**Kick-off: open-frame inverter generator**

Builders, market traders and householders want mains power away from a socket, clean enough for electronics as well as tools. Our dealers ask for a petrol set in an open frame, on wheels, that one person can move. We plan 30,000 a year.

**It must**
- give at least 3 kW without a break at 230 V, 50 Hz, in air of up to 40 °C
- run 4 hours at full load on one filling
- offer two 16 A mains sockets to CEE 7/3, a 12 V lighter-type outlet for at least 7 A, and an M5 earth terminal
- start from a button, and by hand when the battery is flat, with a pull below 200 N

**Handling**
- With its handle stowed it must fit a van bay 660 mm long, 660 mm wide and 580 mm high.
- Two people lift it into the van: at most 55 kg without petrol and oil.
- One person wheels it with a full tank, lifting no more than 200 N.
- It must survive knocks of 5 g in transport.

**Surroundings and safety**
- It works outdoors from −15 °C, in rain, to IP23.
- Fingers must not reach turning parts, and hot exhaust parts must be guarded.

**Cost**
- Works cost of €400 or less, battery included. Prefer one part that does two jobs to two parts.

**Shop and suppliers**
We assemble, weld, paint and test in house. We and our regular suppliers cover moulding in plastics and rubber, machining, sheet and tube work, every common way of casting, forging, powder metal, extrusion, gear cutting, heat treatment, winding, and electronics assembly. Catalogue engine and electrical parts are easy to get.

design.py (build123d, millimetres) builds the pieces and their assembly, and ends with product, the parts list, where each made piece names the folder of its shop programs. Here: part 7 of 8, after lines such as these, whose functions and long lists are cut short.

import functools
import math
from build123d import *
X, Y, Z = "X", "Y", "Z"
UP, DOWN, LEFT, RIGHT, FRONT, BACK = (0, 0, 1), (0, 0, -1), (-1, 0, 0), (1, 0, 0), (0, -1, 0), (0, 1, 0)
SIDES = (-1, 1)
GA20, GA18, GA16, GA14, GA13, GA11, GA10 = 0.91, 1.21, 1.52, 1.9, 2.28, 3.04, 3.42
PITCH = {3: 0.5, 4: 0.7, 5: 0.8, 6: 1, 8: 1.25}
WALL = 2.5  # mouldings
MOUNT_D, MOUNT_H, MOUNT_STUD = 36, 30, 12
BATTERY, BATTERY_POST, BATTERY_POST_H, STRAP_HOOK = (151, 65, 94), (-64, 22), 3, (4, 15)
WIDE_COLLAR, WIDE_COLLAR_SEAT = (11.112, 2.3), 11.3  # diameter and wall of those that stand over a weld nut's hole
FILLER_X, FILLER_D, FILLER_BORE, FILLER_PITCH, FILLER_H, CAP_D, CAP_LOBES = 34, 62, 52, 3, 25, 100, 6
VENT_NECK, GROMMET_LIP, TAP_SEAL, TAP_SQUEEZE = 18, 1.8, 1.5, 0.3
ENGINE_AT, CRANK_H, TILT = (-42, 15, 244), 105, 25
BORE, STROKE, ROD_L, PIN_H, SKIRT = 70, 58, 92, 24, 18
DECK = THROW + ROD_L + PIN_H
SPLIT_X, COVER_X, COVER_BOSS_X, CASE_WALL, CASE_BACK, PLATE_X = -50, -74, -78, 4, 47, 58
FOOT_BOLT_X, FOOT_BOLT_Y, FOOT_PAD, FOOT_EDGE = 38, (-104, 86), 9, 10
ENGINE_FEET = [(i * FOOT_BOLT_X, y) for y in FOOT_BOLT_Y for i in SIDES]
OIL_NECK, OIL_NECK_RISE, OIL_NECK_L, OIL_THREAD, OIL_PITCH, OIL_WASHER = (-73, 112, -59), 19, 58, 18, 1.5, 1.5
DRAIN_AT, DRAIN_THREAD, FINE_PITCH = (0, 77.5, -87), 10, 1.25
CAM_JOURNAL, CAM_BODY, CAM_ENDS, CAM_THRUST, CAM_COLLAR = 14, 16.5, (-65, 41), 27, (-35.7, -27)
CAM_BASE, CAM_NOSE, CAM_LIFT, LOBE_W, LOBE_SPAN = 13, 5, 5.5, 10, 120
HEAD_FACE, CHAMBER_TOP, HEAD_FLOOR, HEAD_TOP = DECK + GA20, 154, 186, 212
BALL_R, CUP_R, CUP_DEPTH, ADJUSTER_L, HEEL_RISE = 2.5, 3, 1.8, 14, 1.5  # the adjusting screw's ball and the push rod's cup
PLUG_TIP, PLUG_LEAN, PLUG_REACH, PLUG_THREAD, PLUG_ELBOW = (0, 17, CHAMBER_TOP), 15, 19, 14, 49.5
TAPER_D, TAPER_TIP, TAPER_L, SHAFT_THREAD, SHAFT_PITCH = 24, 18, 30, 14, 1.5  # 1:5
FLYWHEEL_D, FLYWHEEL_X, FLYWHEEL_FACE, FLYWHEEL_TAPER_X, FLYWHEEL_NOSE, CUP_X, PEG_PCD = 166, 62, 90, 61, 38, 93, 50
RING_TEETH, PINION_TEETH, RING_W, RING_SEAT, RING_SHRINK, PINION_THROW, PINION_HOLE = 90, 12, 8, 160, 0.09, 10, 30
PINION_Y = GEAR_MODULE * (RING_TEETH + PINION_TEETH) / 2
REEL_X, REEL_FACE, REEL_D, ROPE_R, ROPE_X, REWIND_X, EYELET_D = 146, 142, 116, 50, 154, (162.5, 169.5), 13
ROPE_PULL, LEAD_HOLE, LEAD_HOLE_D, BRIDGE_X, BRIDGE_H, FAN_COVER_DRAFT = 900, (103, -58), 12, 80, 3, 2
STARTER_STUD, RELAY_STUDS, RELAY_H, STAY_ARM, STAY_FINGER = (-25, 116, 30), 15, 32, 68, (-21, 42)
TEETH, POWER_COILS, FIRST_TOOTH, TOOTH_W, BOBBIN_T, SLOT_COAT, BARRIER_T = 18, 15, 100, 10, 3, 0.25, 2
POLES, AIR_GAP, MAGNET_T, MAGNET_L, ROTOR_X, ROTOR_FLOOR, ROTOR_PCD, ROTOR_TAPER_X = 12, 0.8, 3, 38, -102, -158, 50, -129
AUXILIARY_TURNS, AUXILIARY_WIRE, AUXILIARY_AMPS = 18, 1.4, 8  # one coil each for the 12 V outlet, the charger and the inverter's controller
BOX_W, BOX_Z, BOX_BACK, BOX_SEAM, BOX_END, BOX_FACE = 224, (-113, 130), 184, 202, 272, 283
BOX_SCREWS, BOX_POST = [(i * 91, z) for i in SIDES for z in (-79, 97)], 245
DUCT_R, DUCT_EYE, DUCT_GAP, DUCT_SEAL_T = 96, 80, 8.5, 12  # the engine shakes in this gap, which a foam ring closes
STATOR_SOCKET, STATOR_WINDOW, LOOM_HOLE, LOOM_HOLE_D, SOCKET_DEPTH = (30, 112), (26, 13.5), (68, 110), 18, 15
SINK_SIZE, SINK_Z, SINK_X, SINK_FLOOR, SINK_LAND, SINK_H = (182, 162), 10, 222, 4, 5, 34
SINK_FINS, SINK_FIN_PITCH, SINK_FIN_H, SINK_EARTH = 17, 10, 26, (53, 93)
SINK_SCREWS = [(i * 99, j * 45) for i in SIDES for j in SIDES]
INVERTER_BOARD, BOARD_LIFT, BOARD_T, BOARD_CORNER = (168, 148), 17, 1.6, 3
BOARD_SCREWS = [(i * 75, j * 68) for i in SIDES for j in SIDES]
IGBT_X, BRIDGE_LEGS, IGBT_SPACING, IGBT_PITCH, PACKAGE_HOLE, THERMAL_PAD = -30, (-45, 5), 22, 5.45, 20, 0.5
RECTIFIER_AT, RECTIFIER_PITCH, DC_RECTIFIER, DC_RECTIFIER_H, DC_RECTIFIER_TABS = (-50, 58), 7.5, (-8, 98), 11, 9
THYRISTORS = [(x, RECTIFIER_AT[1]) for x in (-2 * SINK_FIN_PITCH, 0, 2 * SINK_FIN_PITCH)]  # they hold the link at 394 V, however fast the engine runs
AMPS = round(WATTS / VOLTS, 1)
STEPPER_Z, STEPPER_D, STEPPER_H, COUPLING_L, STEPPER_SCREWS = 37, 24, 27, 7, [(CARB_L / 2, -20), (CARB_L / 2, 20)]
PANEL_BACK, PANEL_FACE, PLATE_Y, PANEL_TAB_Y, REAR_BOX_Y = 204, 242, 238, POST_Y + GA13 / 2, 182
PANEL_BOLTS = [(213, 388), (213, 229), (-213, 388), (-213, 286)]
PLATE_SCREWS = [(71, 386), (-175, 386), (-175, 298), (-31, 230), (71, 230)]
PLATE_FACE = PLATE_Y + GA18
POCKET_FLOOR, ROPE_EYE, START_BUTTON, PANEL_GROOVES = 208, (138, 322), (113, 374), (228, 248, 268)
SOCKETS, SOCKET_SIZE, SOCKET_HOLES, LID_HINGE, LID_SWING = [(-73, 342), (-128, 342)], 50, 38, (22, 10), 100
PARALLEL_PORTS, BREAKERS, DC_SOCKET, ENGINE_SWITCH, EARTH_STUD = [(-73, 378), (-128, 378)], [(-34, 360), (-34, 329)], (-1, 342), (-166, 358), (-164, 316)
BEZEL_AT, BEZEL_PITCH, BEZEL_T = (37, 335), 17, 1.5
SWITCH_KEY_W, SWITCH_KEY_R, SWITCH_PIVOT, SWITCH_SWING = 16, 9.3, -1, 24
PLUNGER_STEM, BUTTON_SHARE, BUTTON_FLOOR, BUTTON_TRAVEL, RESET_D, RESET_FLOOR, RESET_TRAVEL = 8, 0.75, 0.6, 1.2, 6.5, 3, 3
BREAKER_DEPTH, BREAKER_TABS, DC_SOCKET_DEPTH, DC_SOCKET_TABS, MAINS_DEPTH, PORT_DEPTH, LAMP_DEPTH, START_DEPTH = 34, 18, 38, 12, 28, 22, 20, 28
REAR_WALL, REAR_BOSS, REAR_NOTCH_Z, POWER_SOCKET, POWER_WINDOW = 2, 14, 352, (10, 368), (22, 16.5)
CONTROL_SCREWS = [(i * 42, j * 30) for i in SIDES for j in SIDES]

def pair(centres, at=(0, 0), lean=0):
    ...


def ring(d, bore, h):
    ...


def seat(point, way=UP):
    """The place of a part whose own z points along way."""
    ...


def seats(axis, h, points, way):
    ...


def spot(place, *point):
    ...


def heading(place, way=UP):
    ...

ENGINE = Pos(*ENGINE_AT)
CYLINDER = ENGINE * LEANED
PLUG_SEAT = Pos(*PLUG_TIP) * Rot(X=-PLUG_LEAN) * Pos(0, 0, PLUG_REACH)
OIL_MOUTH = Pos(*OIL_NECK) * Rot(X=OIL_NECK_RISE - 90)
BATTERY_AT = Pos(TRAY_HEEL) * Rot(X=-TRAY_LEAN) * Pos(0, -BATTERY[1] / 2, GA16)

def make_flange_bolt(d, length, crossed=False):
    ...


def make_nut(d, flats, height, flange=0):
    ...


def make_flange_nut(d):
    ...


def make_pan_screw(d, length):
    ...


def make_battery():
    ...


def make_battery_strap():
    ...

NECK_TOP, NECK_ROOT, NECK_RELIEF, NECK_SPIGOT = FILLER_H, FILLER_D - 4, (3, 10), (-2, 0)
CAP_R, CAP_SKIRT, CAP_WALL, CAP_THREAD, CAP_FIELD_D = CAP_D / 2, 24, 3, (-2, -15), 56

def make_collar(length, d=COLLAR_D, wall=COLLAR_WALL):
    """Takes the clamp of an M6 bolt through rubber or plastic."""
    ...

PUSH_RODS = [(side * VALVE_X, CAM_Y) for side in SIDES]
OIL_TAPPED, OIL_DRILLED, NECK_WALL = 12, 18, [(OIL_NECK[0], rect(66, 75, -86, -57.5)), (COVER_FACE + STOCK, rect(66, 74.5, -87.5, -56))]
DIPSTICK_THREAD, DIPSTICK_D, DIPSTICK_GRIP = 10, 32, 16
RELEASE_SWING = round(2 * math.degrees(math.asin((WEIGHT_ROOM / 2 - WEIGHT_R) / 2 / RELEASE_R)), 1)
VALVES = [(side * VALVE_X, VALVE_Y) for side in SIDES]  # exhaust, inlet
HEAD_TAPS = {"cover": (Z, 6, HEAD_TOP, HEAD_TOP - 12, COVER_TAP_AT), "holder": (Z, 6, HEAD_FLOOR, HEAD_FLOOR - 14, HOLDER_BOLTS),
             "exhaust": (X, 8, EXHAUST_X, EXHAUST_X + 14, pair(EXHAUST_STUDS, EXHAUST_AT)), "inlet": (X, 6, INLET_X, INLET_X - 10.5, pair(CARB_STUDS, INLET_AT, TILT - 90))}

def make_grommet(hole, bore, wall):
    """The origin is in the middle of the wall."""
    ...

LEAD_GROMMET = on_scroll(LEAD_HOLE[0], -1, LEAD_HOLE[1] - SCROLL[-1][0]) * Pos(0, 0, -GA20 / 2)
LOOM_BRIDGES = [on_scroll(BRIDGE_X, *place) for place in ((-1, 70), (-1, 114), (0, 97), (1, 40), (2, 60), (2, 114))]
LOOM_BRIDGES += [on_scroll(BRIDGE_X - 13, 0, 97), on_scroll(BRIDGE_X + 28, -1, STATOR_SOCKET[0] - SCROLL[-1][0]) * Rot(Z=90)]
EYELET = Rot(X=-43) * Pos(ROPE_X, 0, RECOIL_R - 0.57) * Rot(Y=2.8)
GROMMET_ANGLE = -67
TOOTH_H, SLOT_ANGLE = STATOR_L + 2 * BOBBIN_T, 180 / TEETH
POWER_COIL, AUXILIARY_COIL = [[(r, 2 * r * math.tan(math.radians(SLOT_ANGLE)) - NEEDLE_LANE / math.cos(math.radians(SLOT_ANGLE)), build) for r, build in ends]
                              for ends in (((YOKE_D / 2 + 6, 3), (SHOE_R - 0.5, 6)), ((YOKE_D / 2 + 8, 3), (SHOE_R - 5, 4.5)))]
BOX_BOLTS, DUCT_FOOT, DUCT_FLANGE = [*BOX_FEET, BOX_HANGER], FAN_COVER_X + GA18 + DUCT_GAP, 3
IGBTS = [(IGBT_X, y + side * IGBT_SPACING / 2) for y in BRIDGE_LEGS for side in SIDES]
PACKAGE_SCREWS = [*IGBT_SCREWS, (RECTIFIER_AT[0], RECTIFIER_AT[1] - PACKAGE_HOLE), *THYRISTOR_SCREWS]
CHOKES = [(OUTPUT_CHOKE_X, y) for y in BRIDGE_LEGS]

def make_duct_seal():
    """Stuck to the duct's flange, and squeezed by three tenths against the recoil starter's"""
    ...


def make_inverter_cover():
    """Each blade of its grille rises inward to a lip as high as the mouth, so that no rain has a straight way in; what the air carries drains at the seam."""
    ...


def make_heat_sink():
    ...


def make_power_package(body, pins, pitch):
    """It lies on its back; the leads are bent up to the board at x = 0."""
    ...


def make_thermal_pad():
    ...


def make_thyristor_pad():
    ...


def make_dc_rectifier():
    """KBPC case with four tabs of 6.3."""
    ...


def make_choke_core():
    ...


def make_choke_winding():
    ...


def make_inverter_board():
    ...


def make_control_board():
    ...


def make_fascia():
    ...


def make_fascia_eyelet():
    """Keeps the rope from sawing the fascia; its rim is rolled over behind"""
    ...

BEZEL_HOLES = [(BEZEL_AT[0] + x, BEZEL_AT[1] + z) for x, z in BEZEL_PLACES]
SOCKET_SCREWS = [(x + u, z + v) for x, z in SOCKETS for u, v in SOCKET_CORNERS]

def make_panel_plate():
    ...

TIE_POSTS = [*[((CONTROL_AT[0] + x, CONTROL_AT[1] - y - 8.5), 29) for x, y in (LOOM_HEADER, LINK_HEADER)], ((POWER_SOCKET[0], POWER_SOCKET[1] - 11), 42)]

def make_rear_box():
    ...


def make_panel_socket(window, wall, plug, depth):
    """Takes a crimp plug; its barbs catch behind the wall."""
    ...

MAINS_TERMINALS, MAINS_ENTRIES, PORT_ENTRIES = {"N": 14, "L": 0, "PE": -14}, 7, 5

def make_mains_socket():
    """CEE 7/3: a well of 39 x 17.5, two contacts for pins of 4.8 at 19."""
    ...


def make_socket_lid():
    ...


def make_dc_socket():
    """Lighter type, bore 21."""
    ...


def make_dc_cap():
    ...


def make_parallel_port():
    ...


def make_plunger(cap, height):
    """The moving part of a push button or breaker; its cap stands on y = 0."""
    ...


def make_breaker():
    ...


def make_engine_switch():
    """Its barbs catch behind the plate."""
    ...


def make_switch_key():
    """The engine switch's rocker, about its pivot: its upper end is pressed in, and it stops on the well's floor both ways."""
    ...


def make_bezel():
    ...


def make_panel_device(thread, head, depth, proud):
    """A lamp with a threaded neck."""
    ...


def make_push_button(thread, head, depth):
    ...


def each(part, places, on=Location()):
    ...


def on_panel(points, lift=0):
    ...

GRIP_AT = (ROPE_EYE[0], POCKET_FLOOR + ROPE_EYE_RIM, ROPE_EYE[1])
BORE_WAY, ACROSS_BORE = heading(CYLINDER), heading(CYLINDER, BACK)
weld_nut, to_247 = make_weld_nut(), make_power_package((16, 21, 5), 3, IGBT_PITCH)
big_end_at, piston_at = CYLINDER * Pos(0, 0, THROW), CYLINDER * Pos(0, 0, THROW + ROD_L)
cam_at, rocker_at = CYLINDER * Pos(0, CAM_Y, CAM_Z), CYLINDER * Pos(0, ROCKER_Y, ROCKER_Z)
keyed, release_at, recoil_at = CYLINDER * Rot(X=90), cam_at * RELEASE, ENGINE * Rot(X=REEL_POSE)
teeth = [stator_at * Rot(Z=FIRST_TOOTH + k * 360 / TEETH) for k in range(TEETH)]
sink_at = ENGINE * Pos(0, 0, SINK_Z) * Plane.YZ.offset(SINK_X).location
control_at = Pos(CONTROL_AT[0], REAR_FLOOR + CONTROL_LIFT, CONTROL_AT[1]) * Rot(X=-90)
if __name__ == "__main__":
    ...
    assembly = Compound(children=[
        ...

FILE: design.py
        ENGINE * Pos(DUCT_FOOT - DUCT_GAP / 2, 0, 0) * make_duct_seal(),  # Duct seal-1
        *each(make_collar(DUCT_FLANGE, *WIDE_COLLAR), seats(X, BOX_BACK, BOX_BOLTS, RIGHT), ENGINE),  # Duct collar
        *each(make_flange_bolt(6, 12), seats(X, BOX_BACK + DUCT_FLANGE, BOX_BOLTS, RIGHT), ENGINE),  # Inverter bolt
        ENGINE * Pos(BOX_BACK, *STATOR_SOCKET) * Rot(Z=-90) * make_panel_socket(STATOR_WINDOW, WALL, (22.6, 10), 9.5),  # Stator socket-1
        ENGINE * seat((BOX_BACK + WALL / 2, *LOOM_HOLE), RIGHT) * make_grommet(LOOM_HOLE_D, 11, WALL),  # Inverter grommet-1
        sink_at * make_heat_sink(),  # Heat sink-1
        *each(make_pan_screw(4.2, 16), seats(Z, SINK_FLOOR, SINK_SCREWS, UP), sink_at),  # Heat sink screw
        sink_at * Pos(0, 0, SINK_LAND) * make_thermal_pad(),  # Thermal pad-1
        *each(to_247, [Pos(*at, SINK_LAND + THERMAL_PAD) for at in IGBTS], sink_at),  # Bridge transistor
        sink_at * Pos(0, 0, SINK_LAND) * make_thyristor_pad(),  # Thyristor pad-1
        *each(to_247, [Pos(*at, SINK_LAND + THERMAL_PAD) * Rot(Z=90) for at in THYRISTORS], sink_at),  # Thyristor
        *each(make_pan_screw(3, 12), seats(Z, SINK_LAND + 5.5, PACKAGE_SCREWS, UP), sink_at),  # Semiconductor screw
        sink_at * Pos(*RECTIFIER_AT, SINK_LAND) * Rot(Z=90) * make_power_package((35, 25, 5.5), 5, RECTIFIER_PITCH),  # Main rectifier-1
        sink_at * Pos(*DC_RECTIFIER, SINK_FLOOR) * make_dc_rectifier(),  # DC rectifier-1
        sink_at * Pos(*DC_RECTIFIER, SINK_FLOOR + DC_RECTIFIER_H) * make_pan_screw(5, 20),  # DC rectifier screw-1
        sink_at * Pos(*SINK_EARTH, SINK_FLOOR) * make_pan_screw(5, 10),  # Sink earth screw-1
        sink_at * Pos(0, 0, BOARD_LIFT) * make_inverter_board(),  # Inverter board-1
        *each(make_choke_core(), seats(Z, BOARD_LIFT + BOARD_T, CHOKES, UP), sink_at),  # Choke core
        *each(make_choke_winding(), seats(Z, BOARD_LIFT + BOARD_T, CHOKES, UP), sink_at),  # Choke winding
        *each(make_pan_screw(3, 8), seats(Z, BOARD_LIFT + BOARD_T, BOARD_SCREWS, UP), sink_at),  # Inverter board screw
        ENGINE * make_inverter_cover(),  # Inverter cover-1
        *each(make_pan_screw(4.2, 16), seats(X, BOX_POST + WALL, BOX_SCREWS, RIGHT), ENGINE),  # Inverter cover screw
        BATTERY_AT * make_battery(),  # Battery-1
        BATTERY_AT * make_battery_strap(),  # Battery strap-1

        make_fascia(),  # Fascia-1
        Pos(ROPE_EYE[0], POCKET_FLOOR, ROPE_EYE[1]) * make_fascia_eyelet(),  # Fascia eyelet-1
        *each(make_collar(WALL, *WIDE_COLLAR), seats(Y, PANEL_TAB_Y, PANEL_BOLTS, BACK)),  # Fascia collar
        *each(make_flange_bolt(6, 12), seats(Y, PANEL_TAB_Y + WALL, PANEL_BOLTS, BACK)),  # Fascia bolt
        make_panel_plate(),  # Panel plate-1
        *each(make_pan_screw(4.2, 16), seats(Y, PLATE_FACE, PLATE_SCREWS, BACK)),  # Plate screw
        make_rear_box(),  # Rear box-1
        Pos(POWER_SOCKET[0], REAR_BOX_Y, POWER_SOCKET[1]) * make_panel_socket(POWER_WINDOW, REAR_WALL, (18.8, 13.4), 11.5),  # Power socket-1
        control_at * make_control_board(),  # Control board-1
        *each(make_pan_screw(2.9, 9.5), seats(Z, BOARD_T, CONTROL_SCREWS, UP), control_at),  # Control board screw
        *each(make_mains_socket(), on_panel(SOCKETS)),  # Mains socket
        *each(make_socket_lid(), on_panel(SOCKETS)),  # Socket lid
        *each(make_pan_screw(2.9, 9.5), seats(Y, PLATE_FACE + 4, SOCKET_SCREWS, BACK)),  # Socket screw
        *each(make_parallel_port(), on_panel(PARALLEL_PORTS)),  # Parallel port
        *each(make_nut(12, 14, 3), seats(Y, PLATE_Y, PARALLEL_PORTS, FRONT)),  # Parallel port nut
        *each(make_breaker(), on_panel(BREAKERS[:1])),  # Circuit breaker
        *each(make_breaker(), on_panel(BREAKERS[1:])),  # DC breaker
        *each(make_plunger(RESET_D, 9), on_panel(BREAKERS[:1], RESET_FLOOR)),  # Circuit breaker button
        *each(make_plunger(RESET_D, 9), on_panel(BREAKERS[1:], RESET_FLOOR)),  # DC breaker button
        *each(make_nut(11, 15, 3), seats(Y, PLATE_FACE, BREAKERS, BACK)),  # Breaker nut
        *each(make_dc_socket(), on_panel([DC_SOCKET])),  # DC socket
        *each(make_dc_cap(), on_panel([DC_SOCKET])),  # DC socket cap
        *each(make_nut(27, 32, 3), seats(Y, PLATE_Y, [DC_SOCKET], FRONT)),  # DC socket nut
        *each(make_engine_switch(), on_panel([ENGINE_SWITCH])),  # Engine switch
        *each(make_switch_key(), on_panel([ENGINE_SWITCH], SWITCH_PIVOT)),  # Engine switch rocker
        *each(make_bezel(), on_panel([BEZEL_AT])),  # Bezel
        *each(make_panel_device(8, 12, LAMP_DEPTH, 3), on_panel(BEZEL_HOLES[2:], BEZEL_T)),  # Indicator lamp
        *each(make_push_button(8, 12, LAMP_DEPTH), on_panel(BEZEL_HOLES[:2], BEZEL_T)),  # Mode button
        *each(make_plunger(BUTTON_SHARE * 12, 2.2), on_panel(BEZEL_HOLES[:2], BEZEL_T + BUTTON_FLOOR + BUTTON_TRAVEL)),  # Mode button cap
        *each(make_nut(8, 11, 3), seats(Y, PLATE_Y, BEZEL_HOLES, FRONT)),  # Bezel nut
        *each(make_push_button(19, 23, START_DEPTH), on_panel([START_BUTTON], PANEL_FACE - PLATE_FACE)),  # Start button
        *each(make_plunger(BUTTON_SHARE * 23, 1.8), on_panel([START_BUTTON], PANEL_FACE - PLATE_FACE + BUTTON_FLOOR + BUTTON_TRAVEL)),  # Start button cap
        *each(make_nut(19, 22, 3), seats(Y, PANEL_FACE - WALL, [START_BUTTON], FRONT)),  # Start button nut
        *each(make_flange_bolt(5, 20), seats(Y, PLATE_Y, [EARTH_STUD], FRONT)),  # Earth stud
        *each(make_flange_nut(5), seats(Y, PLATE_FACE, [EARTH_STUD], BACK)),  # Earth nut
        *each(ring(10, 5.3, 1), [place for lift in (5, 6) for place in seats(Y, PLATE_FACE + lift, [EARTH_STUD], BACK)]),  # Earth washer
        *each(make_flange_nut(5), seats(Y, PLATE_FACE + 7, [EARTH_STUD], BACK)),  # Earth lead nut
    ])

    SHEET, TUBING, DIE_CAST, IRON, FIBRE = "steel DC01", "mild steel S235", "aluminium A380", "cast iron", "aramid paper"
    BLACK, YELLOW, PLASTIC, YELLOW_PLASTIC, RUBBER = "#1e1e24 paint", "#f2c412 paint", "#222226 plastic", "#f2c412 plastic", "black rubber"
    ZINC, DARK, ALUMINIUM, GREY = "zinc steel", "black zinc flake", "aluminium", "dark grey plastic"
    FUEL_TAP, CARBURETTOR = "fuel tap M10 x 1.25 with lock nut and sediment bowl", "float carburettor, bore 19, with throttle, and choke with hand lever"
    STARTER, STEPPER = "starter motor 12 V 300 W with inertia pinion", "geared stepper motor 24 mm, 12 V, 1:32, with clutch slipping at 0.06 N m"
    SOCKET = "panel socket CEE 7/3, 250 V 16 A, with spring lid"
    SINTERED, PATCH, SERRATED = "sintered steel", ", with locking patch DIN 267-27", ", serrated"

    def thread(d, a, b, male=True, pitch=None, at=(0, 0)):
        return {"male": male, "d": d, "pitch": pitch or PITCH[d], "from": [*at, a], "to": [*at, b]}

    def made(material, finish="steel", **more):
        return {"material": material, "finish": finish, **more}

    def bought(name, grams, finish, **more):
        return {"bought": name, "grams": grams, "finish": finish, **more}

    def standard(name, finish=ZINC):
        return {"bought": name, "finish": finish}

    def bolt(d, length, finish=ZINC, lock=""):
        return bought(f"hexagon flange bolt DIN 6921 M{d}x{length}, 8.8{lock}", round(make_flange_bolt(d, length).volume * 0.0075, 1), finish, material="bolt steel 23MnB4", threads=[thread(d, 0, -length)])

    def lock_nut(d):
        return bought(f"serrated flange lock nut DIN 6923 M{d}", round(make_flange_nut(d).volume * 0.008, 1), ZINC, material="bolt steel 23MnB4", threads=[thread(d, 0, d, False)])

    def fitting(name, grams, finish, d, a, b):
        return bought(name, grams, finish, threads=[{"male": True, "d": d, "pitch": 1, "from": [0, a, 0], "to": [0, b, 0]}])

    def hose(name, d, bore, grams):
        return bought(f"{name} {d} x {bore}", grams, RUBBER, material="rubber NBR")

    def panel_nut(d):
        return bought(f"panel nut M{d} x 1", round(d / 8, 1), DARK, threads=[thread(d, 0, 3, False, 1)])

    STUD_THREADS = [{**thread(d, 0, 0, False), "from": [a, *at], "to": [b, *at]} for axis, d, a, b, places in (HEAD_TAPS["exhaust"], HEAD_TAPS["inlet"]) for at in places]
    WELD_NUT = bought("weld nut DIN 929 M6", 3, BLACK, material=TUBING, threads=[thread(6, 0, 5, False)])
    CIRCUIT_BREAKER_UNIT = "push-button thermal breaker 250 V 16 A"
    DC_BREAKER_UNIT = "push-button thermal breaker 32 V 8 A"
    ENGINE_SWITCH_UNIT = "snap-in rocker switch 21 x 25, 250 V 6 A"
    MODE_BUTTON_UNIT = "push button switch 12 V 1 A"
    START_BUTTON_UNIT = "lit start button switch 12 V 3 A"
    pieces = {
        "Frame hoop": made(TUBING, BLACK),
        "Handle hoop": made(TUBING, BLACK),
        "Crossmember": made(SHEET, BLACK),
        "Mount seat": made(SHEET, BLACK),
        "Side rail": made(SHEET, BLACK),
        "End rail": made(SHEET, BLACK),
        "Rail weld nut": WELD_NUT,
        "Earth weld nut": WELD_NUT,
        "Frame earth bolt": bolt(6, 12, lock=SERRATED),
        "Axle bracket": made(SHEET, BLACK),
        "Panel tab": made(SHEET, BLACK),
        "Tab weld nut": WELD_NUT,
        "Hose tab": made(SHEET, BLACK),
        "Strap loop": made(SHEET, BLACK),
        "Battery tray": made(SHEET, BLACK),
        "Inverter bearer": made(SHEET, BLACK),
        "Inverter bracket": made(SHEET, BLACK),
        "Inverter stay": made(SHEET, BLACK),
        "Inverter weld nut": WELD_NUT,
        "Leg": made(TUBING, BLACK),
        "Leg bolt": bolt(8, 16),
        "Leg nut": lock_nut(8),
        "Foot": made("rubber NR", RUBBER),
        "Foot sleeve": made(TUBING, ZINC),
        "Foot bolt": bolt(8, 25),
        "Foot nut": lock_nut(8),
        "Engine mount": bought("bobbin mount 36 x 30, two studs M8", 65, "black plastic", threads=[thread(8, 0, -MOUNT_STUD), thread(8, MOUNT_H, MOUNT_H + MOUNT_STUD)]),
        "Seat nut": lock_nut(8),
        "Carrier nut": lock_nut(8),
        "Engine carrier": made(SHEET, BLACK),
        "Mount shield": made(SHEET, BLACK),
        "Engine washer": bought("heavy washer DIN 7349 M8", 9, ZINC),
        "Engine bolt": bolt(8, 30),
        "Engine nut": lock_nut(8),
        "Wheel hub": made("PP", YELLOW_PLASTIC),
        "Tyre": made("rubber PU", RUBBER),
        "Hub cap": made("PP", YELLOW_PLASTIC),
        "Axle pin": made("bolt steel 23MnB4", ZINC),
        "R-clip": bought("R-clip 2 x 33", 2, ZINC, material="spring steel", flexible=True),
        "Crush sleeve": made(TUBING, BLACK),
        "Pivot sleeve": made(TUBING, ZINC),
        "Handle saddle": made("structural steel S355", BLACK),
        "Handle bracket": made("structural steel S355", BLACK),
        "Handle bolt": bolt(8, 45),
        "Handle nut": lock_nut(8),
        "Pivot bolt": standard("ISO7380 M8x40", DARK),
        "Pivot nut": lock_nut(8),
        "Handle": made(TUBING, BLACK),
        "Handle stop": made(TUBING, BLACK),
        "Handle buffer": made("rubber PU", RUBBER),
        "Handle grip": made("rubber EPDM", RUBBER),
        "Tank top": made(SHEET, YELLOW),
        "Tank bottom": made(SHEET, YELLOW),
        "Filler neck": made(TUBING, YELLOW, threads=[thread(FILLER_D, NECK_RELIEF[1], NECK_TOP, pitch=FILLER_PITCH)]),
        "Tank bung": made("cold-heading steel C10C", YELLOW),
        "Fuel strainer": made("PA6", "white plastic"),
        "Cap seal": made("rubber NBR", RUBBER),
        "Fuel cap": made("PA6", PLASTIC, threads=[thread(FILLER_D, *CAP_THREAD, False, FILLER_PITCH)]),
        "Vent grommet": bought("fuel tank grommet for a 22 hole and an 18 neck", 2, RUBBER, material="rubber NBR"),
        "Vent valve": bought("rollover vent valve with an 18 neck", 14, PLASTIC, material="acetal (POM)"),
        "Tank cushion": made("rubber NBR", RUBBER),
        "Tank collar": made(TUBING, ZINC),
        "Tank washer": bought("large washer ISO 7094 M6", 5, DARK, material=TUBING),
        "Tank bolt": bolt(6, 20, DARK, PATCH),
        "Tap seal": made("rubber NBR", RUBBER),
        "Fuel tap": bought(FUEL_TAP, 60, "zinc", threads=[thread(10, TAP_SQUEEZE - TAP_SEAL, 8, pitch=1.25)]),
        "Fuel tap bowl": bought(FUEL_TAP, 5, "white plastic"),
        "Fuel tap lever": bought(FUEL_TAP, 10, "brass"),
        "Crankcase": made(DIE_CAST, ALUMINIUM),
        "Cylinder liner": made(IRON),
        "Crankcase gasket": made(FIBRE, GREY),
        "Crankcase cover": made(DIE_CAST, ALUMINIUM, threads=[{**thread(OIL_THREAD, 0, 0, False, OIL_PITCH), "from": OIL_MOUTH.position, "to": spot(OIL_MOUTH, 0, 0, -OIL_TAPPED)}]),
        "Cover dowel": standard("ISO2338 6x10"),
        "Cover bolt": bolt(8, 40),
        "Dipstick": made("PA6", YELLOW_PLASTIC, threads=[thread(OIL_THREAD, 0, -DIPSTICK_THREAD, pitch=OIL_PITCH)]),
        "Dipstick seal": made("rubber NBR", RUBBER),
        "Drain bolt": bought("drain bolt M10 x 1.25 x 12 with sealing washer", 16, ZINC, threads=[thread(DRAIN_THREAD, 0, -12, pitch=FINE_PITCH)]),
        "Oil level sensor": bought("oil level switch M12 x 1.25, 12 V 0.5 A", 45, PLASTIC, threads=[thread(12, 0, -10, pitch=1.25)]),
        "Main bearing outer ring": standard("BEARING 6205"),
        "Main bearing inner ring": standard("BEARING 6205"),
        "Oil seal": bought("lip seal 25 x 41.3 x 6", 8, RUBBER, material="rubber NBR"),
        "Crankshaft": made("alloy steel 42CrMo4"),
        "Gear key": bought("Woodruff key 4 x 5 x 13", 1.5, "steel"),
        "Crank gear": made(SINTERED),
        "Connecting rod": made(DIE_CAST, ALUMINIUM),
        "Rod dowel": bought("ground hollow dowel 8 x 6.3 x 6", 1, "steel", material="steel C45"),
        "Rod cap": made(DIE_CAST, ALUMINIUM),
        "Rod bolt": bolt(6, 30, DARK, PATCH),
        "Piston": made("aluminium A380", ALUMINIUM),
        "Piston pin": made("case-hardening steel 16MnCr5"),
        "Piston circlip": bought("piston pin circlip 18 x 1", 0.4, DARK, material="spring steel", flexible=True),
        "Compression ring": bought("piston ring 70 x 1.2", 5, DARK, material="spring steel", flexible=True),
        "Oil ring": bought("oil control ring 70 x 2.5", 6, DARK, material="spring steel", flexible=True),
        "Camshaft": made("ductile iron"),
        "Timing pin": standard("ISO2338 3x8"),
        "Cam gear": made(SINTERED),
        "Release pin": made("steel C45"),
        "Release weight": made(SINTERED),
        "Release spring": made("spring steel", flexible=True),
        "Lifter": made("case-hardening steel 16MnCr5"),
        "Push rod": made("bolt steel 23MnB4"),
        "Head gasket": made(SHEET, "dark grey paint"),
        "Gallery seal": made("rubber FKM", RUBBER),
        "Head dowel": standard("ISO2338 6x10"),
        "Cylinder head": made("aluminium A380", ALUMINIUM, threads=STUD_THREADS),
        "Head bolt": bolt(8, 60),
        "Valve seat": made(SINTERED),
        "Valve guide": made(SINTERED),
        "Stem seal": bought("valve stem seal 5.5 x 10", 1, RUBBER, material="rubber FKM"),
        "Valve": made("stainless steel 420"),
        "Exhaust valve": made("stainless steel 310"),  # austenitic and heat-resisting
        "Valve rotator": made("case-hardening steel 16MnCr5"),
        "Valve spring": made("spring steel"),
        "Spring retainer": made("cold-heading steel C10C"),
        "Valve collet": made(SINTERED),
        "Guide plate": made(SHEET),
        "Rocker holder": made(SINTERED),
        "Holder bolt": bolt(6, 20, lock=PATCH),
        "Rocker shaft": made("case-hardening steel 16MnCr5"),
        "Rocker": made(SINTERED),
        "Rocker clip": standard("DIN6799 7"),
        "Adjusting screw": bought("tappet adjusting screw M5 x 14, hardened ball end", 2, DARK, threads=[thread(5, 3, ADJUSTER_L)]),
        "Adjuster nut": standard("ISO4035 M5"),
        "Valve cover gasket": made(FIBRE, GREY),
        "Valve cover": made(SHEET, ZINC),
        "Breather baffle": made(SHEET, ZINC),
        "Breather spigot": made(TUBING, ZINC),
        "Breather valve": bought("duckbill check valve for a 7.5 bore", 0.6, RUBBER, material="rubber FKM"),
        "Valve cover bolt": bolt(6, 12),
        "Spark plug": bought("spark plug F6RTC, M14 x 1.25", 50, "white plastic", threads=[thread(14, 0, -PLUG_REACH, pitch=1.25)]),
        "Plug cap": bought("spark plug cap 5 kOhm", 20, RUBBER, material="silicone"),
        "Cylinder shroud": made(SHEET, BLACK),
        "Air guide": made(SHEET, BLACK),
        "Cowl weld nut": WELD_NUT,
        "Head cowl": made("PA6-GF30", PLASTIC),
        "Cowl collar": made("cold-heading steel C10C", ZINC, folder="duct_collar"),
        "Cowl bolt": bolt(6, 12, DARK, PATCH),
        "Lead stay": made(SHEET, BLACK),
        "Shroud bolt": bolt(6, 12, DARK),
        "Air guide bolt": bolt(6, 10, DARK),
        "Head hood": made("PA6-GF30", PLASTIC),
        "Hood weld nut": WELD_NUT,
        "Hood collar": made("cold-heading steel C10C", ZINC, folder="duct_collar"),
        "Hood bolt": bolt(6, 12, DARK, PATCH),
        "Woodruff key": bought("Woodruff key 4 x 7.5 x 19", 3, "steel"),
        "Flywheel": made(IRON),
        "Ignition magnet": bought("ferrite magnet with pole shoes 50 x 16 x 10", 44, DARK),
        "Magnet screw": standard("ISO10642 M5x16", DARK),  # set with locking compound
        "Ring gear": made("steel C45"),
        "Flywheel fan": made("PA6-GF30", "white plastic"),
        "Starter cup": made(SHEET, ZINC),
        "Shaft nut": bought("serrated flange lock nut DIN 6923 M14 x 1.5", 32, ZINC, material="bolt steel 23MnB4", threads=[thread(SHAFT_THREAD, 0, SHAFT_THREAD, False, SHAFT_PITCH)]),
        "Ignition coil": bought("transistor magneto ignition coil, 15 kV", 190, PLASTIC),
        "Coil bolt": bolt(6, 20, lock=PATCH),
        "Starter motor": bought(STARTER, 1100, BLACK, threads=[thread(6, STARTER_STUD[2], STARTER_STUD[2] + 10, at=STARTER_STUD[:2])]),
        "Starter shaft": bought(STARTER, 40, "steel"),
        "Starter pinion": bought(STARTER, 22, "steel"),
        "Starter bolt": bolt(6, 16),
        "Starter relay": bought("starter relay 12 V 100 A, studs M6", 110, PLASTIC, threads=[thread(6, RELAY_H, RELAY_H + 10, at=p) for p in pair(RELAY_STUDS, lean=90)]),
        "Terminal nut": standard("ISO4032 M6"),
        "Terminal boot": bought("terminal boot for an M6 stud", 1.5, "#c8281e plastic", material="silicone"),
        "Fuse holder": bought("capped holder with blade fuse 32 V 7.5 A", 16, PLASTIC),
        "Loom stay": made(SHEET, ZINC),
        "Relay bolt": bolt(5, 10),
        "Fan cover": made(SHEET, YELLOW),
        "Fan cover weld nut": WELD_NUT,
        "Loom bridge": made(SHEET, YELLOW),
        "Fan cover bolt": bolt(6, 12, lock=SERRATED),
        "Engine earth bolt": bolt(6, 12, lock=SERRATED),
        "Lead grommet": bought("cable grommet 12 x 7", 1, RUBBER, material="silicone"),
        "Recoil housing": made(SHEET, BLACK),
        "Rope eyelet": bought("rope eyelet 13 x 10", 2, ZINC, material=TUBING, set=True),
        "Recoil post": made("cold-heading steel C10C"),
        "Post plate": made(SHEET, BLACK),
        "Recoil reel": made("PA6-GF30", "white plastic"),
        "Rewind spring": bought("spiral rewind spring 7 x 0.6", 30, DARK, material="spring steel", flexible=True),
        "Pawl": made(SINTERED),
        "Pawl spring": made("spring steel", flexible=True),
        "Pawl guide": made(SHEET, ZINC),
        "Drag spring": made("spring steel"),
        "Recoil centre bolt": bolt(6, 12, lock=PATCH),
        "Recoil bolt": bolt(6, 10, lock=PATCH),
        "Starter grip": made("PP", PLASTIC),
        "Grip cap": made("PP", PLASTIC),
        "End housing": made(DIE_CAST, ALUMINIUM),
        "Housing bolt": bolt(8, 16, lock=PATCH),
        "Stator grommet": bought("cable grommet 12 x 7.5", 1, RUBBER, material="silicone"),
        "Stator core": made("electrical steel M400-50A"),
        "Stator insulator": made("PBT-GF30 V0", "white plastic"),
        "Coil barrier": made(FIBRE, "white plastic"),
        "Stator coil": made("copper winding", "copper"),
        "Auxiliary coil": made("copper winding", "copper"),
        "Stator bolt": bolt(6, 50, lock=PATCH),
        "Rotor cup": made(SHEET, ZINC),
        "Rotor hub": made("steel C45"),
        "Rotor magnet": made("magnet NdFeB", "nickel"),  # a grade for 150 C
        "Alternator fan": made("PA6-GF30", PLASTIC),
        "Fan collar": made("cold-heading steel C10C", ZINC),
        "Rotor bolt": bolt(6, 12, lock=PATCH),
        "Alternator cover": made("PA6-GF30 V0", PLASTIC),
        "Alternator cover bolt": bolt(5, 12, lock=PATCH),
        "Carburettor stud": standard("ROD M6x90"),
        "Port gasket": made(FIBRE, GREY),
        "Intake gasket": made(FIBRE, GREY),
        "Carburettor insulator": made("bakelite", PLASTIC),
        "Carburettor": bought(CARBURETTOR, 170, ALUMINIUM, threads=[thread(4, STEPPER_Z - GA18, STEPPER_Z - 10, False, at=p) for p in STEPPER_SCREWS]),
        "Float bowl": bought(CARBURETTOR, 26, ZINC),
        "Idle screw": bought(CARBURETTOR, 1, "white plastic"),
        "Float": bought(CARBURETTOR, 4, "white plastic"),
        "Float needle": bought(CARBURETTOR, 1, "brass"),
        "Butterfly": bought(CARBURETTOR, 8, "brass"),
        "Choke lever": bought(CARBURETTOR, 5, ZINC),
        "Stepper bracket": made(SHEET, BLACK),
        "Stepper motor": bought(STEPPER, 40, ZINC),
        "Stepper shaft": bought(STEPPER, 3, "brass"),
        "Stepper cover": made("PA6", PLASTIC),
        "Stepper screw": standard("ISO7045 M4x10"),
        "Air cleaner base": made("PP", PLASTIC),
        "Air cleaner collar": made(TUBING, ZINC),
        "Carburettor nut": lock_nut(6),
        "Air cleaner seal": made("foam", RUBBER),  # oil-proof NBR sponge
        "Air cleaner separator": made("PP", PLASTIC),
        "Air filter element": made("foam", GREY),  # oiled open-cell polyester foam
        "Air cleaner cover": made("PP", PLASTIC),
        "Air cleaner clip": bought("wire spring clip 2 x 36", 3, ZINC, material="spring steel", flexible=True),
        "Fuel hose": hose("fuel hose", 9, 4.5, 14),
        "Hose clamp": bought("spring band hose clamp 9", 1, ZINC, material="spring steel", flexible=True),
        "Vent hose": hose("vapour hose", 8, 4, 26),
        "Breather hose": hose("breather hose", 13, 9, 8),
        "Bowl vent hose": hose("bowl vent hose", 8, 4, 7),
        "Hose clip": bought("P-clip 8, M5", 3, DARK),
        "Hose clip screw": standard("TAPPING 4.2x9.5"),
        "Exhaust stud": standard("ROD M8x30"),
        "Exhaust shield": made("stainless steel 430"),
        "Exhaust gasket": made("copper", "copper"),
        "Exhaust flange": made(TUBING, BLACK),
        "Exhaust pipe": made(TUBING, BLACK),
        "Exhaust nut": lock_nut(8),
        "Muffler front shell": made(SHEET, BLACK),
        "Muffler baffle": made(SHEET, BLACK),
        "Muffler back shell": made(SHEET, BLACK),
        "Tail pipe": made(TUBING, BLACK),
        "Tail flange": made(SHEET, BLACK),
        "Spark arrester": bought("spark arrester gauze thimble 19 x 40", 5, DARK, material="stainless steel 304"),
        "Arrester plate": made(SHEET, ZINC),
        "Arrester screw": standard("ISO7045 M5x10"),
        "Guard post": bought("round weld nut M6 x 11", 7, BLACK, material=TUBING, threads=[thread(6, 0, 11, False)]),
        "Muffler bracket": made(SHEET, BLACK),
        "Muffler bolt": bolt(6, 12, lock=SERRATED),
        "Muffler guard": made(SHEET, BLACK),
        "Pipe cover": made(SHEET, BLACK),
        "Heat shield": made(SHEET, BLACK),
        "Heat shield bolt": bolt(6, 10, lock=SERRATED),
        "Guard bolt": bolt(6, 10, lock=SERRATED),
        "Inverter base": made("PA6-GF30 V0", PLASTIC),
        "Duct seal": made("foam", RUBBER),  # soft self-adhesive EPDM sponge
        "Duct collar": made("cold-heading steel C10C", ZINC),
        "Inverter bolt": bolt(6, 12, lock=PATCH),
        "Stator socket": bought("panel connector housing 4.2 pitch 2 x 5, 600 V 9 A", 5, "white plastic", material="PA6"),
        "Inverter grommet": bought("cable grommet 18 x 11", 2, RUBBER, material="silicone"),
        "Heat sink": made(DIE_CAST, ALUMINIUM),
        "Heat sink screw": standard("TAPPING 4.2x16"),
        "Thermal pad": made("silicone", "light grey plastic"),
        "Bridge transistor": bought("IGBT with diode 600 V 40 A, TO-247, losing 25 W", 6, PLASTIC),
        "Thyristor pad": made("silicone", "light grey plastic"),
        "Thyristor": bought("thyristor 30TPS12, 1200 V 30 A, TO-247, losing 4 W", 6, PLASTIC),
        "Semiconductor screw": standard("ISO7045 M3x12"),
        "Main rectifier": bought("three-phase bridge GUO40-12NO1, 1200 V 40 A, losing 10 W", 9, PLASTIC),  # its upper diodes feed only the thyristors' gates
        "DC rectifier": bought("bridge rectifier KBPC2502, 200 V 25 A, losing 14 W", 22, ALUMINIUM),
        "DC rectifier screw": standard("ISO7045 M5x20"),
        "Sink earth screw": standard("ISO7045 M5x10"),
        "Inverter board": made("FR4", "green plastic"),
        "Choke core": made("powder core iron", GREY),
        "Choke winding": made("copper winding", "copper"),
        "Inverter board screw": standard("ISO7045 M3x8"),
        "Inverter cover": made("PP V0", PLASTIC),
        "Inverter cover screw": standard("TAPPING 4.2x16", DARK),
        "Battery": bought("sealed lead starter battery 12 V 7 Ah, 151 x 65 x 94, studs M6", 2400, PLASTIC,
                          threads=[thread(6, BATTERY[2] + BATTERY_POST_H, BATTERY[2] + BATTERY_POST_H + 10, at=(BATTERY_POST[0], side * BATTERY_POST[1])) for side in SIDES]),
        "Battery strap": bought("battery strap 22 x 2, 240 between its slots", 14, RUBBER, material="rubber EPDM"),
        "Fascia": made("PP V0", PLASTIC),
        "Fascia eyelet": bought("rope eyelet 10 x 8", 1.5, ZINC, material=TUBING, set=True),
        "Fascia collar": made("cold-heading steel C10C", ZINC),
        "Fascia bolt": bolt(6, 12, DARK),
        "Panel plate": made(SHEET, YELLOW),
        "Plate screw": standard("TAPPING 4.2x16", DARK),
        "Rear box": made("PP V0", PLASTIC),
        "Power socket": bought("panel connector housing 5.7 pitch 2 x 3, 600 V 20 A", 6, PLASTIC, material="PA6"),
        "Control board": made("FR4", "green plastic"),
        "Control board screw": standard("TAPPING 2.9x9.5"),
        "Mains socket": bought(SOCKET, 45, PLASTIC),
        "Socket lid": bought(SOCKET, 10, PLASTIC),
        "Socket screw": standard("TAPPING 2.9x9.5", DARK),
        "Parallel port": fitting("shrouded parallel socket 250 V 30 A", 14, PLASTIC, 12, 0, -12),
        "Parallel port nut": panel_nut(12),
        "Circuit breaker": fitting(CIRCUIT_BREAKER_UNIT, 21, PLASTIC, 11, -GA18, 7),
        "Circuit breaker button": bought(CIRCUIT_BREAKER_UNIT, 1, PLASTIC),
        "DC breaker": fitting(DC_BREAKER_UNIT, 21, PLASTIC, 11, -GA18, 7),
        "DC breaker button": bought(DC_BREAKER_UNIT, 1, PLASTIC),
        "Breaker nut": panel_nut(11),
        "DC socket": fitting("lighter socket 12 V 10 A", 22, PLASTIC, 27, 0, -14),
        "DC socket cap": bought("weather cap for a lighter socket", 5, RUBBER, material="rubber EPDM"),
        "DC socket nut": panel_nut(27),
        "Engine switch": bought(ENGINE_SWITCH_UNIT, 6, "#d8281e plastic", material="PA6"),
        "Engine switch rocker": bought(ENGINE_SWITCH_UNIT, 1, "#d8281e plastic"),
        "Bezel": made("PC", PLASTIC),
        "Indicator lamp": fitting("LED panel lamp 12 V 20 mA", 5, "light grey plastic", 8, 0, -12),
        "Mode button": fitting(MODE_BUTTON_UNIT, 5, "light grey plastic", 8, 0, -12),
        "Mode button cap": bought(MODE_BUTTON_UNIT, 1, "light grey plastic"),
        "Bezel nut": panel_nut(8),
        "Start button": fitting(START_BUTTON_UNIT, 20, "chrome", 19, 0, -14),
        "Start button cap": bought(START_BUTTON_UNIT, 2, "chrome"),
        "Start button nut": panel_nut(19),
        "Earth stud": bolt(5, 20, lock=SERRATED),
        "Earth nut": lock_nut(5),  # fixes the stud and the panel's bond, and stays tight
        "Earth washer": standard("ISO7089 M5"),
        "Earth lead nut": lock_nut(5),
    }

    def copies(name, count=1):
        return [f"{name}-{k + 1}" for k in range(count)]

    def one(*names):
        return [f"{name}-1" for name in names]

    def joined(names, others, how):
        """Each copy to its fellow in the second list, which repeats if it is shorter."""
        return [[name, others[k % len(others)], how] for k, name in enumerate(names)]

    def put(name, way=None, count=1, travel=120, **more):
        names = [name] if name[0] == "@" or name[-1].isdigit() else copies(name, count)
        return {"put": names, **({"from": way, "travel": travel} if way else {}), **more}

    def group(name, *steps):
        return {"group": name, "steps": list(steps)}

    def joint(name, kind, at, axis, span=None, on="frame", **more):
        return {"name": name, "type": kind, "on": on, "moves": name, "at": at, "axis": axis, **({"range": span} if span else {}), **more}

    def wire_end(on, by, at, out, **more):
        return {"on": on, "by": by, "at": at, "out": out, **more}

    def coil_end(k, r, across=0, **more):
        """Where the wire leaves the end of the coil on tooth k."""
        (inner, _, low), (outer, _, high) = POWER_COIL if k < POWER_COILS else AUXILIARY_COIL
        rise = low + (high - low) * (r - inner) / (outer - inner)
        return wire_end(COILS[k], "lead", spot(teeth[k], r, 0, TOOTH_H / 2 + rise), heading(teeth[k], (0 if across else 1, across, 1)).normalized(), **more)

    def behind(at, depth, dx=0, dz=0):
        """A point so far behind the panel's face."""
        return at[0] + dx, PLATE_FACE - depth, at[1] + dz

    def socket_end(k, pole, side):
        return wire_end(f"Mains socket-{k}", "screw", behind(SOCKETS[k - 1], MAINS_DEPTH, side * MAINS_ENTRIES / 2, MAINS_TERMINALS[pole]), FRONT)

    def port_end(k, side):
        return wire_end(f"Parallel port-{k}", "screw", behind(PARALLEL_PORTS[k - 1], PORT_DEPTH, 0, side * PORT_ENTRIES / 2), FRONT)

    def breaker_end(k, side, out):
        return wire_end(("Circuit breaker-1", "DC breaker-1")[k], "flag", behind(BREAKERS[k], BREAKER_DEPTH + 6, 3 * out[0], side * BREAKER_TABS / 2), out)

    def outlet_end(side, out):
        return wire_end("DC socket-1", "flag", behind(DC_SOCKET, DC_SOCKET_DEPTH + 6, 3 * out[0], side * DC_SOCKET_TABS / 2), out)

    def power_pin(pin):
        return wire_end("Power socket-1", "lead", (POWER_SOCKET[0] + 5.7 * ((pin - 1) % 3 - 1), REAR_BOX_Y + SOCKET_DEPTH, POWER_SOCKET[1] + 5.7 * (0.5 - (pin - 1) // 3)), BACK)

    def stator_pins(*pins):
        places = {str(pin): spot(ENGINE, BOX_BACK + SOCKET_DEPTH, STATOR_SOCKET[0] + 4.2 * ((pin - 1) % 5 - 2), STATOR_SOCKET[1] + 4.2 * ((pin - 1) // 5 - 0.5)) for pin in pins}
        return wire_end("Stator socket-1", "lead", sum(places.values(), Vector()) / len(pins), RIGHT, row=BACK, pins=places, after="Heat sink screw-4")

    def rectifier_end(i, j):
        at = module(DC_RECTIFIER[0] + i * DC_RECTIFIER_TABS, DC_RECTIFIER[1] + j * DC_RECTIFIER_TABS, SINK_FLOOR + DC_RECTIFIER_H + 6)
        return wire_end("DC rectifier-1", "spade 6.3", at, RIGHT, row=BACK, after="Heat sink screw-4")

    def module(*point):
        return spot(sink_at, *point)

    def header(board, ref, **more):
        return {"board": f"{board} board-1", "ref": ref, **more}

    def post_tie(k, lift):
        (x, z), length = TIE_POSTS[k]
        return {"tie": "Rear box-1", "at": (x, REAR_BOX_Y - length + 4, z + lift), "along": FRONT, "after": "@panel"}

    def jumper(name, net, size, amps, start, end, length, *way):
        """One wire behind the panel."""
        return {"name": name, "after": "Start button nut-1", "ends": {"start": start, "end": end}, "runs": [{"via": ["start", length, *way, "end"], "dressed": True}],
                "wires": [[net, "start.1", "end.1", size, amps]]}

    LIVE, NEUTRAL, EARTH = ("2.5 mm2 brown", AMPS), ("2.5 mm2 blue", AMPS), ("2.5 mm2 green-yellow", 0)
    PLUS, MINUS = ("1.5 mm2 red", AUXILIARY_AMPS), ("1.5 mm2 black", AUXILIARY_AMPS)
    # From the bezel's foot upward: the copy, and the net, header pin and colour of its two leads.
    BEZEL_WIRES = [("Mode button-1", ("ECONOMY", 7, "blue"), ("GND", 9, "black")), ("Mode button-2", ("CLEAR", 8, "grey"), ("GND", 10, "black")),
                   ("Indicator lamp-1", ("+12V", 5, "red"), ("OIL_LAMP", 6, "yellow")), ("Indicator lamp-2", ("+12V", 3, "red"), ("OVERLOAD_LAMP", 4, "orange")),
                   ("Indicator lamp-3", ("+12V", 1, "red"), ("OUTPUT_LAMP", 2, "white"))]
    COILS = copies("Stator coil", POWER_COILS) + copies("Auxiliary coil", TEETH - POWER_COILS)
    PHASES, WINDINGS = [("U", "brown"), ("V", "black"), ("W", "grey")], [("DC", "AWG16 PTFE blue", AUXILIARY_AMPS), ("CHARGE", "AWG20 PTFE red", 1.5), ("AUX", "AWG20 PTFE white", 1)]
    FOOT_TOPS = [spot(ENGINE, *foot, FOOT_PAD - CRANK_H) for foot in ENGINE_FEET]
    LEAD_WAY, COIL_WAY = (ENGINE * LEAD_GROMMET).position, heading(CYLINDER * Rot(Z=45), RIGHT)
    ROPE_EXIT = (ENGINE * EYELET).position
    ROPE_WAY = (Vector(GRIP_AT) - ROPE_EXIT).normalized()
    SPOKE = ENGINE * Rot(X=GROMMET_ANGLE)  # of the end housing, between two vents
    TRAINS = list(enumerate(("exhaust", "inlet"), 1))
    VALVE_PIECES = {"exhaust": one("Exhaust valve", "Valve rotator"), "inlet": one("Valve")}  # the rocker bears on the last
    ENDS = list(enumerate(("near", "far"), 1))
    FLAPS = list(enumerate(("throttle", "choke"), 1))
    BUTTONS = [("start button", "Start button-1", "Start button cap-1", START_BUTTON),
               *[(f"mode button {k}", f"Mode button-{k}", f"Mode button cap-{k}", BEZEL_HOLES[k - 1]) for k in (1, 2)]]
    RESETS = [(f"{name} reset", f"{unit}-1", f"{unit} button-1", at) for name, unit, at in zip(("mains", "12 V"), ("Circuit breaker", "DC breaker"), BREAKERS)]
    PLUG_WAY, OIL_WAY, CHAMBER = heading(CYLINDER * PLUG_SEAT), heading(OIL_MOUTH), spot(CYLINDER, 0, 5, DECK + 4)

    product = {
        "name": "Open-frame petrol inverter generator 3.5 kW",
        "yearly": 30000,
        "pieces": {name: piece if "bought" in piece else {"folder": name.lower().replace(" ", "_"), **piece} for name, piece in pieces.items()},
        "bodies": {
            "frame": one("Frame hoop"),
            "crank": [*one("Crankshaft", "Gear key", "Crank gear", "Flywheel", "Ignition magnet", "Magnet screw", "Ring gear", "Flywheel fan", "Starter cup", "Rotor cup", "Rotor hub", "Alternator fan"),
                      *copies("Main bearing inner ring", 2), *copies("Woodruff key", 2), *copies("Shaft nut", 2), *copies("Rotor magnet", POLES), *copies("Fan collar", 4), *copies("Rotor bolt", 4)],
            "rod": [*one("Connecting rod", "Rod cap"), *copies("Rod dowel", 2), *copies("Rod bolt", 2)],
            "piston": [*one("Piston", "Piston pin", "Oil ring"), *copies("Piston circlip", 2), *copies("Compression ring", 2)],
            "camshaft": one("Camshaft", "Timing pin", "Cam gear", "Release spring"),
            "decompressor": one("Release pin", "Release weight"),
            **{f"{side} lifter": [f"Lifter-{k}"] for k, side in TRAINS},
            **{f"{side} push rod": [f"Push rod-{k}"] for k, side in TRAINS},
            **{f"{side} rocker": [f"Rocker-{k}", f"Adjusting screw-{k}", f"Adjuster nut-{k}"] for k, side in TRAINS},
            **{f"{side} valve": [*VALVE_PIECES[side], f"Spring retainer-{k}", f"Valve collet-{k}", f"Valve collet-{k + 2}"] for k, side in TRAINS},
            "starter": one("Starter shaft"),
            "pinion": one("Starter pinion"),
            "reel": ["Recoil reel-1", *copies("Pawl spring", 2)],
            "pawl guide": one("Pawl guide"),
            **{f"pawl {k}": [f"Pawl-{k}"] for k in (1, 2)},
            "rope": one("Starter grip", "Grip cap"),
            **{flap: [f"Butterfly-{k}", f"Stepper shaft-{k}", *(one("Choke lever") if flap == "choke" else [])] for k, flap in FLAPS},
            **{f"{end} wheel": [f"Wheel hub-{k}", f"Tyre-{k}", f"Hub cap-{k}"] for k, end in ENDS},
            "handle": one("Handle", "Handle stop", "Handle buffer", "Handle grip"),
            "fuel tap": one("Fuel tap lever"),
            "fuel cap": one("Fuel cap", "Cap seal"),
            "dipstick": one("Dipstick", "Dipstick seal"),
            **{f"socket lid {k}": [f"Socket lid-{k}"] for k in (1, 2)},
            "engine switch": one("Engine switch rocker"),
            **{name: [moving] for name, fixed, moving, at in (*BUTTONS, *RESETS)},
        },
        "joins": [
            # Frame: MIG welds; the nuts are projection-welded
            *joined(one("Handle hoop"), one("Frame hoop"), "weld"),
            *joined([*copies("Crossmember", 2), "Battery tray-1"], one("Handle hoop"), "weld"),
            *joined([*copies("End rail", 2), *one("Side rail", "Side rail")], one("Frame hoop", "Handle hoop"), "weld"),
            *joined([*copies("Axle bracket", 2), *copies("Strap loop", 2), "Crossmember-2", "Battery tray-1"], one("Frame hoop"), "weld"),
            *joined(copies("Panel tab", 4), one("Frame hoop", "Frame hoop", "Handle hoop", "Handle hoop"), "weld"),
            *joined(copies("Mount seat", 4), copies("Crossmember", 2), "weld"),
            ["Battery tray-1", "Crossmember-2", "weld"], ["Hose tab-1", "Side rail-1", "weld"], ["Earth weld nut-1", "Crossmember-2", "weld"],
            *joined([*one("Frame hoop", "Battery tray"), *copies("Inverter bracket", 2)], one("Inverter bearer"), "weld"), ["Inverter stay-1", "End rail-1", "weld"],
            *joined(copies("Inverter weld nut", 3), [*copies("Inverter bracket", 2), "Inverter stay-1"], "weld"),
            *joined(copies("Tab weld nut", 4), copies("Panel tab", 4), "weld"),
            *joined(copies("Rail weld nut", 4), ["End rail-2", "End rail-2", "End rail-1", "End rail-1"], "weld"),
            *joined(copies("Tyre", 2), copies("Wheel hub", 2), "overmould"),
            *joined(copies("Hub cap", 2), copies("Wheel hub", 2), "snap"),
            *joined(copies("R-clip", 2), copies("Axle pin", 2), "snap"),
            *joined(copies("Crush sleeve", 2), one("Handle hoop"), "weld"), ["Handle bracket-1", "Handle saddle-1", "weld"], ["Handle stop-1", "Handle-1", "weld"],
            *joined(copies("Foot sleeve", 2), copies("Foot", 2), "press"),
            *joined(one("Handle grip", "Handle buffer"), one("Handle"), "press"), ["Battery-1", "Battery tray-1", "rests"],
            # Tank: a roller seam weld
            *joined(one("Tank bottom", "Filler neck"), one("Tank top"), "weld"), ["Tank bung-1", "Tank bottom-1", "weld"],
            ["Vent grommet-1", "Tank top-1", "snap"], ["Vent valve-1", "Vent grommet-1", "snap"], ["Cap seal-1", "Fuel cap-1", "press"], ["Fuel strainer-1", "Filler neck-1", "rests"],
            *joined(one("Fuel hose", "Fuel hose", "Vent hose", "Vent hose", "Breather hose", "Breather hose", "Bowl vent hose"),
                    one("Fuel tap", "Carburettor", "Vent valve", "Air cleaner base", "Breather spigot", "Air cleaner base", "Carburettor"), "press"),
            *joined(copies("Hose clamp", 2), one("Fuel hose"), "clamp"),
            # Engine
            ["Crankcase-1", "Cylinder liner-1", "overmould"], *joined(copies("Cover dowel", 2) + copies("Head dowel", 2), one("Crankcase"), "press"),
            *joined(copies("Rod dowel", 2), one("Connecting rod"), "press"),
            ["Main bearing outer ring-2", "Crankcase-1", "press"], *joined(copies("Oil seal", 2), one("Crankcase cover", "Crankcase"), "press"),
            *joined([*copies("Main bearing inner ring", 2), "Crank gear-1"], one("Crankshaft"), "press"),
            ["Cam gear-1", "Camshaft-1", "press"], ["Release weight-1", "Release pin-1", "press"], ["Ring gear-1", "Flywheel-1", "press"], ["Dipstick seal-1", "Dipstick-1", "press"],
            *joined([*copies("Piston circlip", 2), *copies("Compression ring", 2), "Oil ring-1"], one("Piston"), "snap"),
            *joined(copies("Valve seat", 2) + copies("Valve guide", 2), one("Cylinder head"), "press"),
            *joined(copies("Stem seal", 2), copies("Valve guide", 2), "press"),
            ["Rocker shaft-1", "Rocker holder-1", "press"], ["Breather valve-1", "Breather spigot-1", "press"], ["Plug cap-1", "Spark plug-1", "press"],
            *joined(one("Breather spigot", "Breather baffle"), one("Valve cover"), "weld"),
            *joined(copies("Fan cover weld nut", 4) + copies("Loom bridge", len(LOOM_BRIDGES)), one("Fan cover"), "weld"),
            *joined(copies("Cowl weld nut", 2), one("Cylinder shroud", "Air guide"), "weld"), ["Hood weld nut-1", "Cylinder shroud-1", "weld"],
            *joined(one("Recoil post", "Recoil housing"), one("Post plate"), "weld"),
            *joined(one("Rope eyelet", "Fascia eyelet"), one("Recoil housing", "Fascia"), "stake"), ["Grip cap-1", "Starter grip-1", "press"],
            *joined(one("Lead grommet", "Stator grommet"), one("Fan cover", "End housing"), "snap"), *joined(one("Stator socket", "Inverter grommet"), one("Inverter base"), "snap"),
            *joined([*copies("Bridge transistor", 4), *copies("Thyristor", 3), "Main rectifier-1", *copies("Choke winding", 2)], one("Inverter board"), "solder"),
            ["Duct seal-1", "Inverter base-1", "glue"],
            *joined(copies("Choke winding", 2), copies("Choke core", 2), "glue"),  # wound on and varnished
            *joined(copies("Terminal boot", 4), one("Starter relay", "Starter relay", "Starter motor", "Battery"), "press"),
            *joined(copies("Stepper shaft", 2), copies("Butterfly", 2), "press"), ["Choke lever-1", "Butterfly-2", "press"],
            *joined(copies("Air cleaner clip", 2), one("Air cleaner cover"), "snap"), *joined(copies("Air cleaner clip", 2), one("Air cleaner base"), "clamp"),  # the ends spring into the base's eyes and swing there
            *joined(copies("Stator insulator", 2) + copies("Coil barrier", TEETH), one("Stator core"), "glue"),
            *joined(COILS, one("Stator insulator"), "glue"),
            *joined(copies("Rotor magnet", POLES), one("Rotor cup"), "glue"),
            # Muffler
            *joined([*one("Muffler baffle", "Exhaust pipe", "Tail pipe"), *copies("Guard post", 2), "Guard post-5"], one("Muffler front shell"), "weld"),
            *joined([*one("Muffler baffle", "Muffler bracket"), *copies("Guard post", 4)[2:]], one("Muffler back shell"), "weld"),
            ["Exhaust flange-1", "Exhaust pipe-1", "weld"], ["Tail flange-1", "Tail pipe-1", "weld"],
            ["Engine switch-1", "Panel plate-1", "snap"], ["Power socket-1", "Rear box-1", "snap"], ["DC socket cap-1", "DC socket-1", "press"],
        ],
        "joints": [
            joint("crank", "hinge", ENGINE_AT, LEFT),
            joint("rod", "hinge", big_end_at.position, RIGHT, on="crank"),
            joint("piston", "slide", piston_at.position, BORE_WAY, [-STROKE, 0]),
            joint("camshaft", "hinge", cam_at.position, RIGHT),
            joint("decompressor", "hinge", spot(release_at, CAM_COLLAR[0], 0, 0), LEFT, [0, RELEASE_SWING], "camshaft"),
            *[joint(f"{side} lifter", "slide", spot(CYLINDER, *PUSH_RODS[k - 1], 80), BORE_WAY, [0, CAM_LIFT]) for k, side in TRAINS],
            # The push rods stand on ball ends and lean by a fraction of a degree as they rise
            *[joint(f"{side} push rod", "slide", spot(CYLINDER, *PUSH_RODS[k - 1], HEAD_FLOOR), BORE_WAY, [0, CAM_LIFT]) for k, side in TRAINS],
            *[joint(f"{side} rocker", "hinge", spot(rocker_at, VALVES[k - 1][0], 0, 0), LEFT, [0, 16]) for k, side in TRAINS],
            *[joint(f"{side} valve", "slide", spot(CYLINDER, *VALVES[k - 1], HEAD_FLOOR), -BORE_WAY, [0, 6.5]) for k, side in TRAINS],
            joint("starter", "hinge", spot(ENGINE, CASE_BACK, PINION_Y, 0), RIGHT),
            joint("pinion", "slide", spot(ENGINE, FLYWHEEL_X - PINION_THROW, PINION_Y, 0), RIGHT, [0, PINION_THROW], "starter", holds_by="load"),  # its inertia throws it in, and the starter's own spring draws it back
            joint("rope", "slide", GRIP_AT, BACK, [0, ROPE_PULL], holds_by="hand", slack=True),
            joint("reel", "hinge", spot(ENGINE, REEL_X, 0, 0), LEFT),
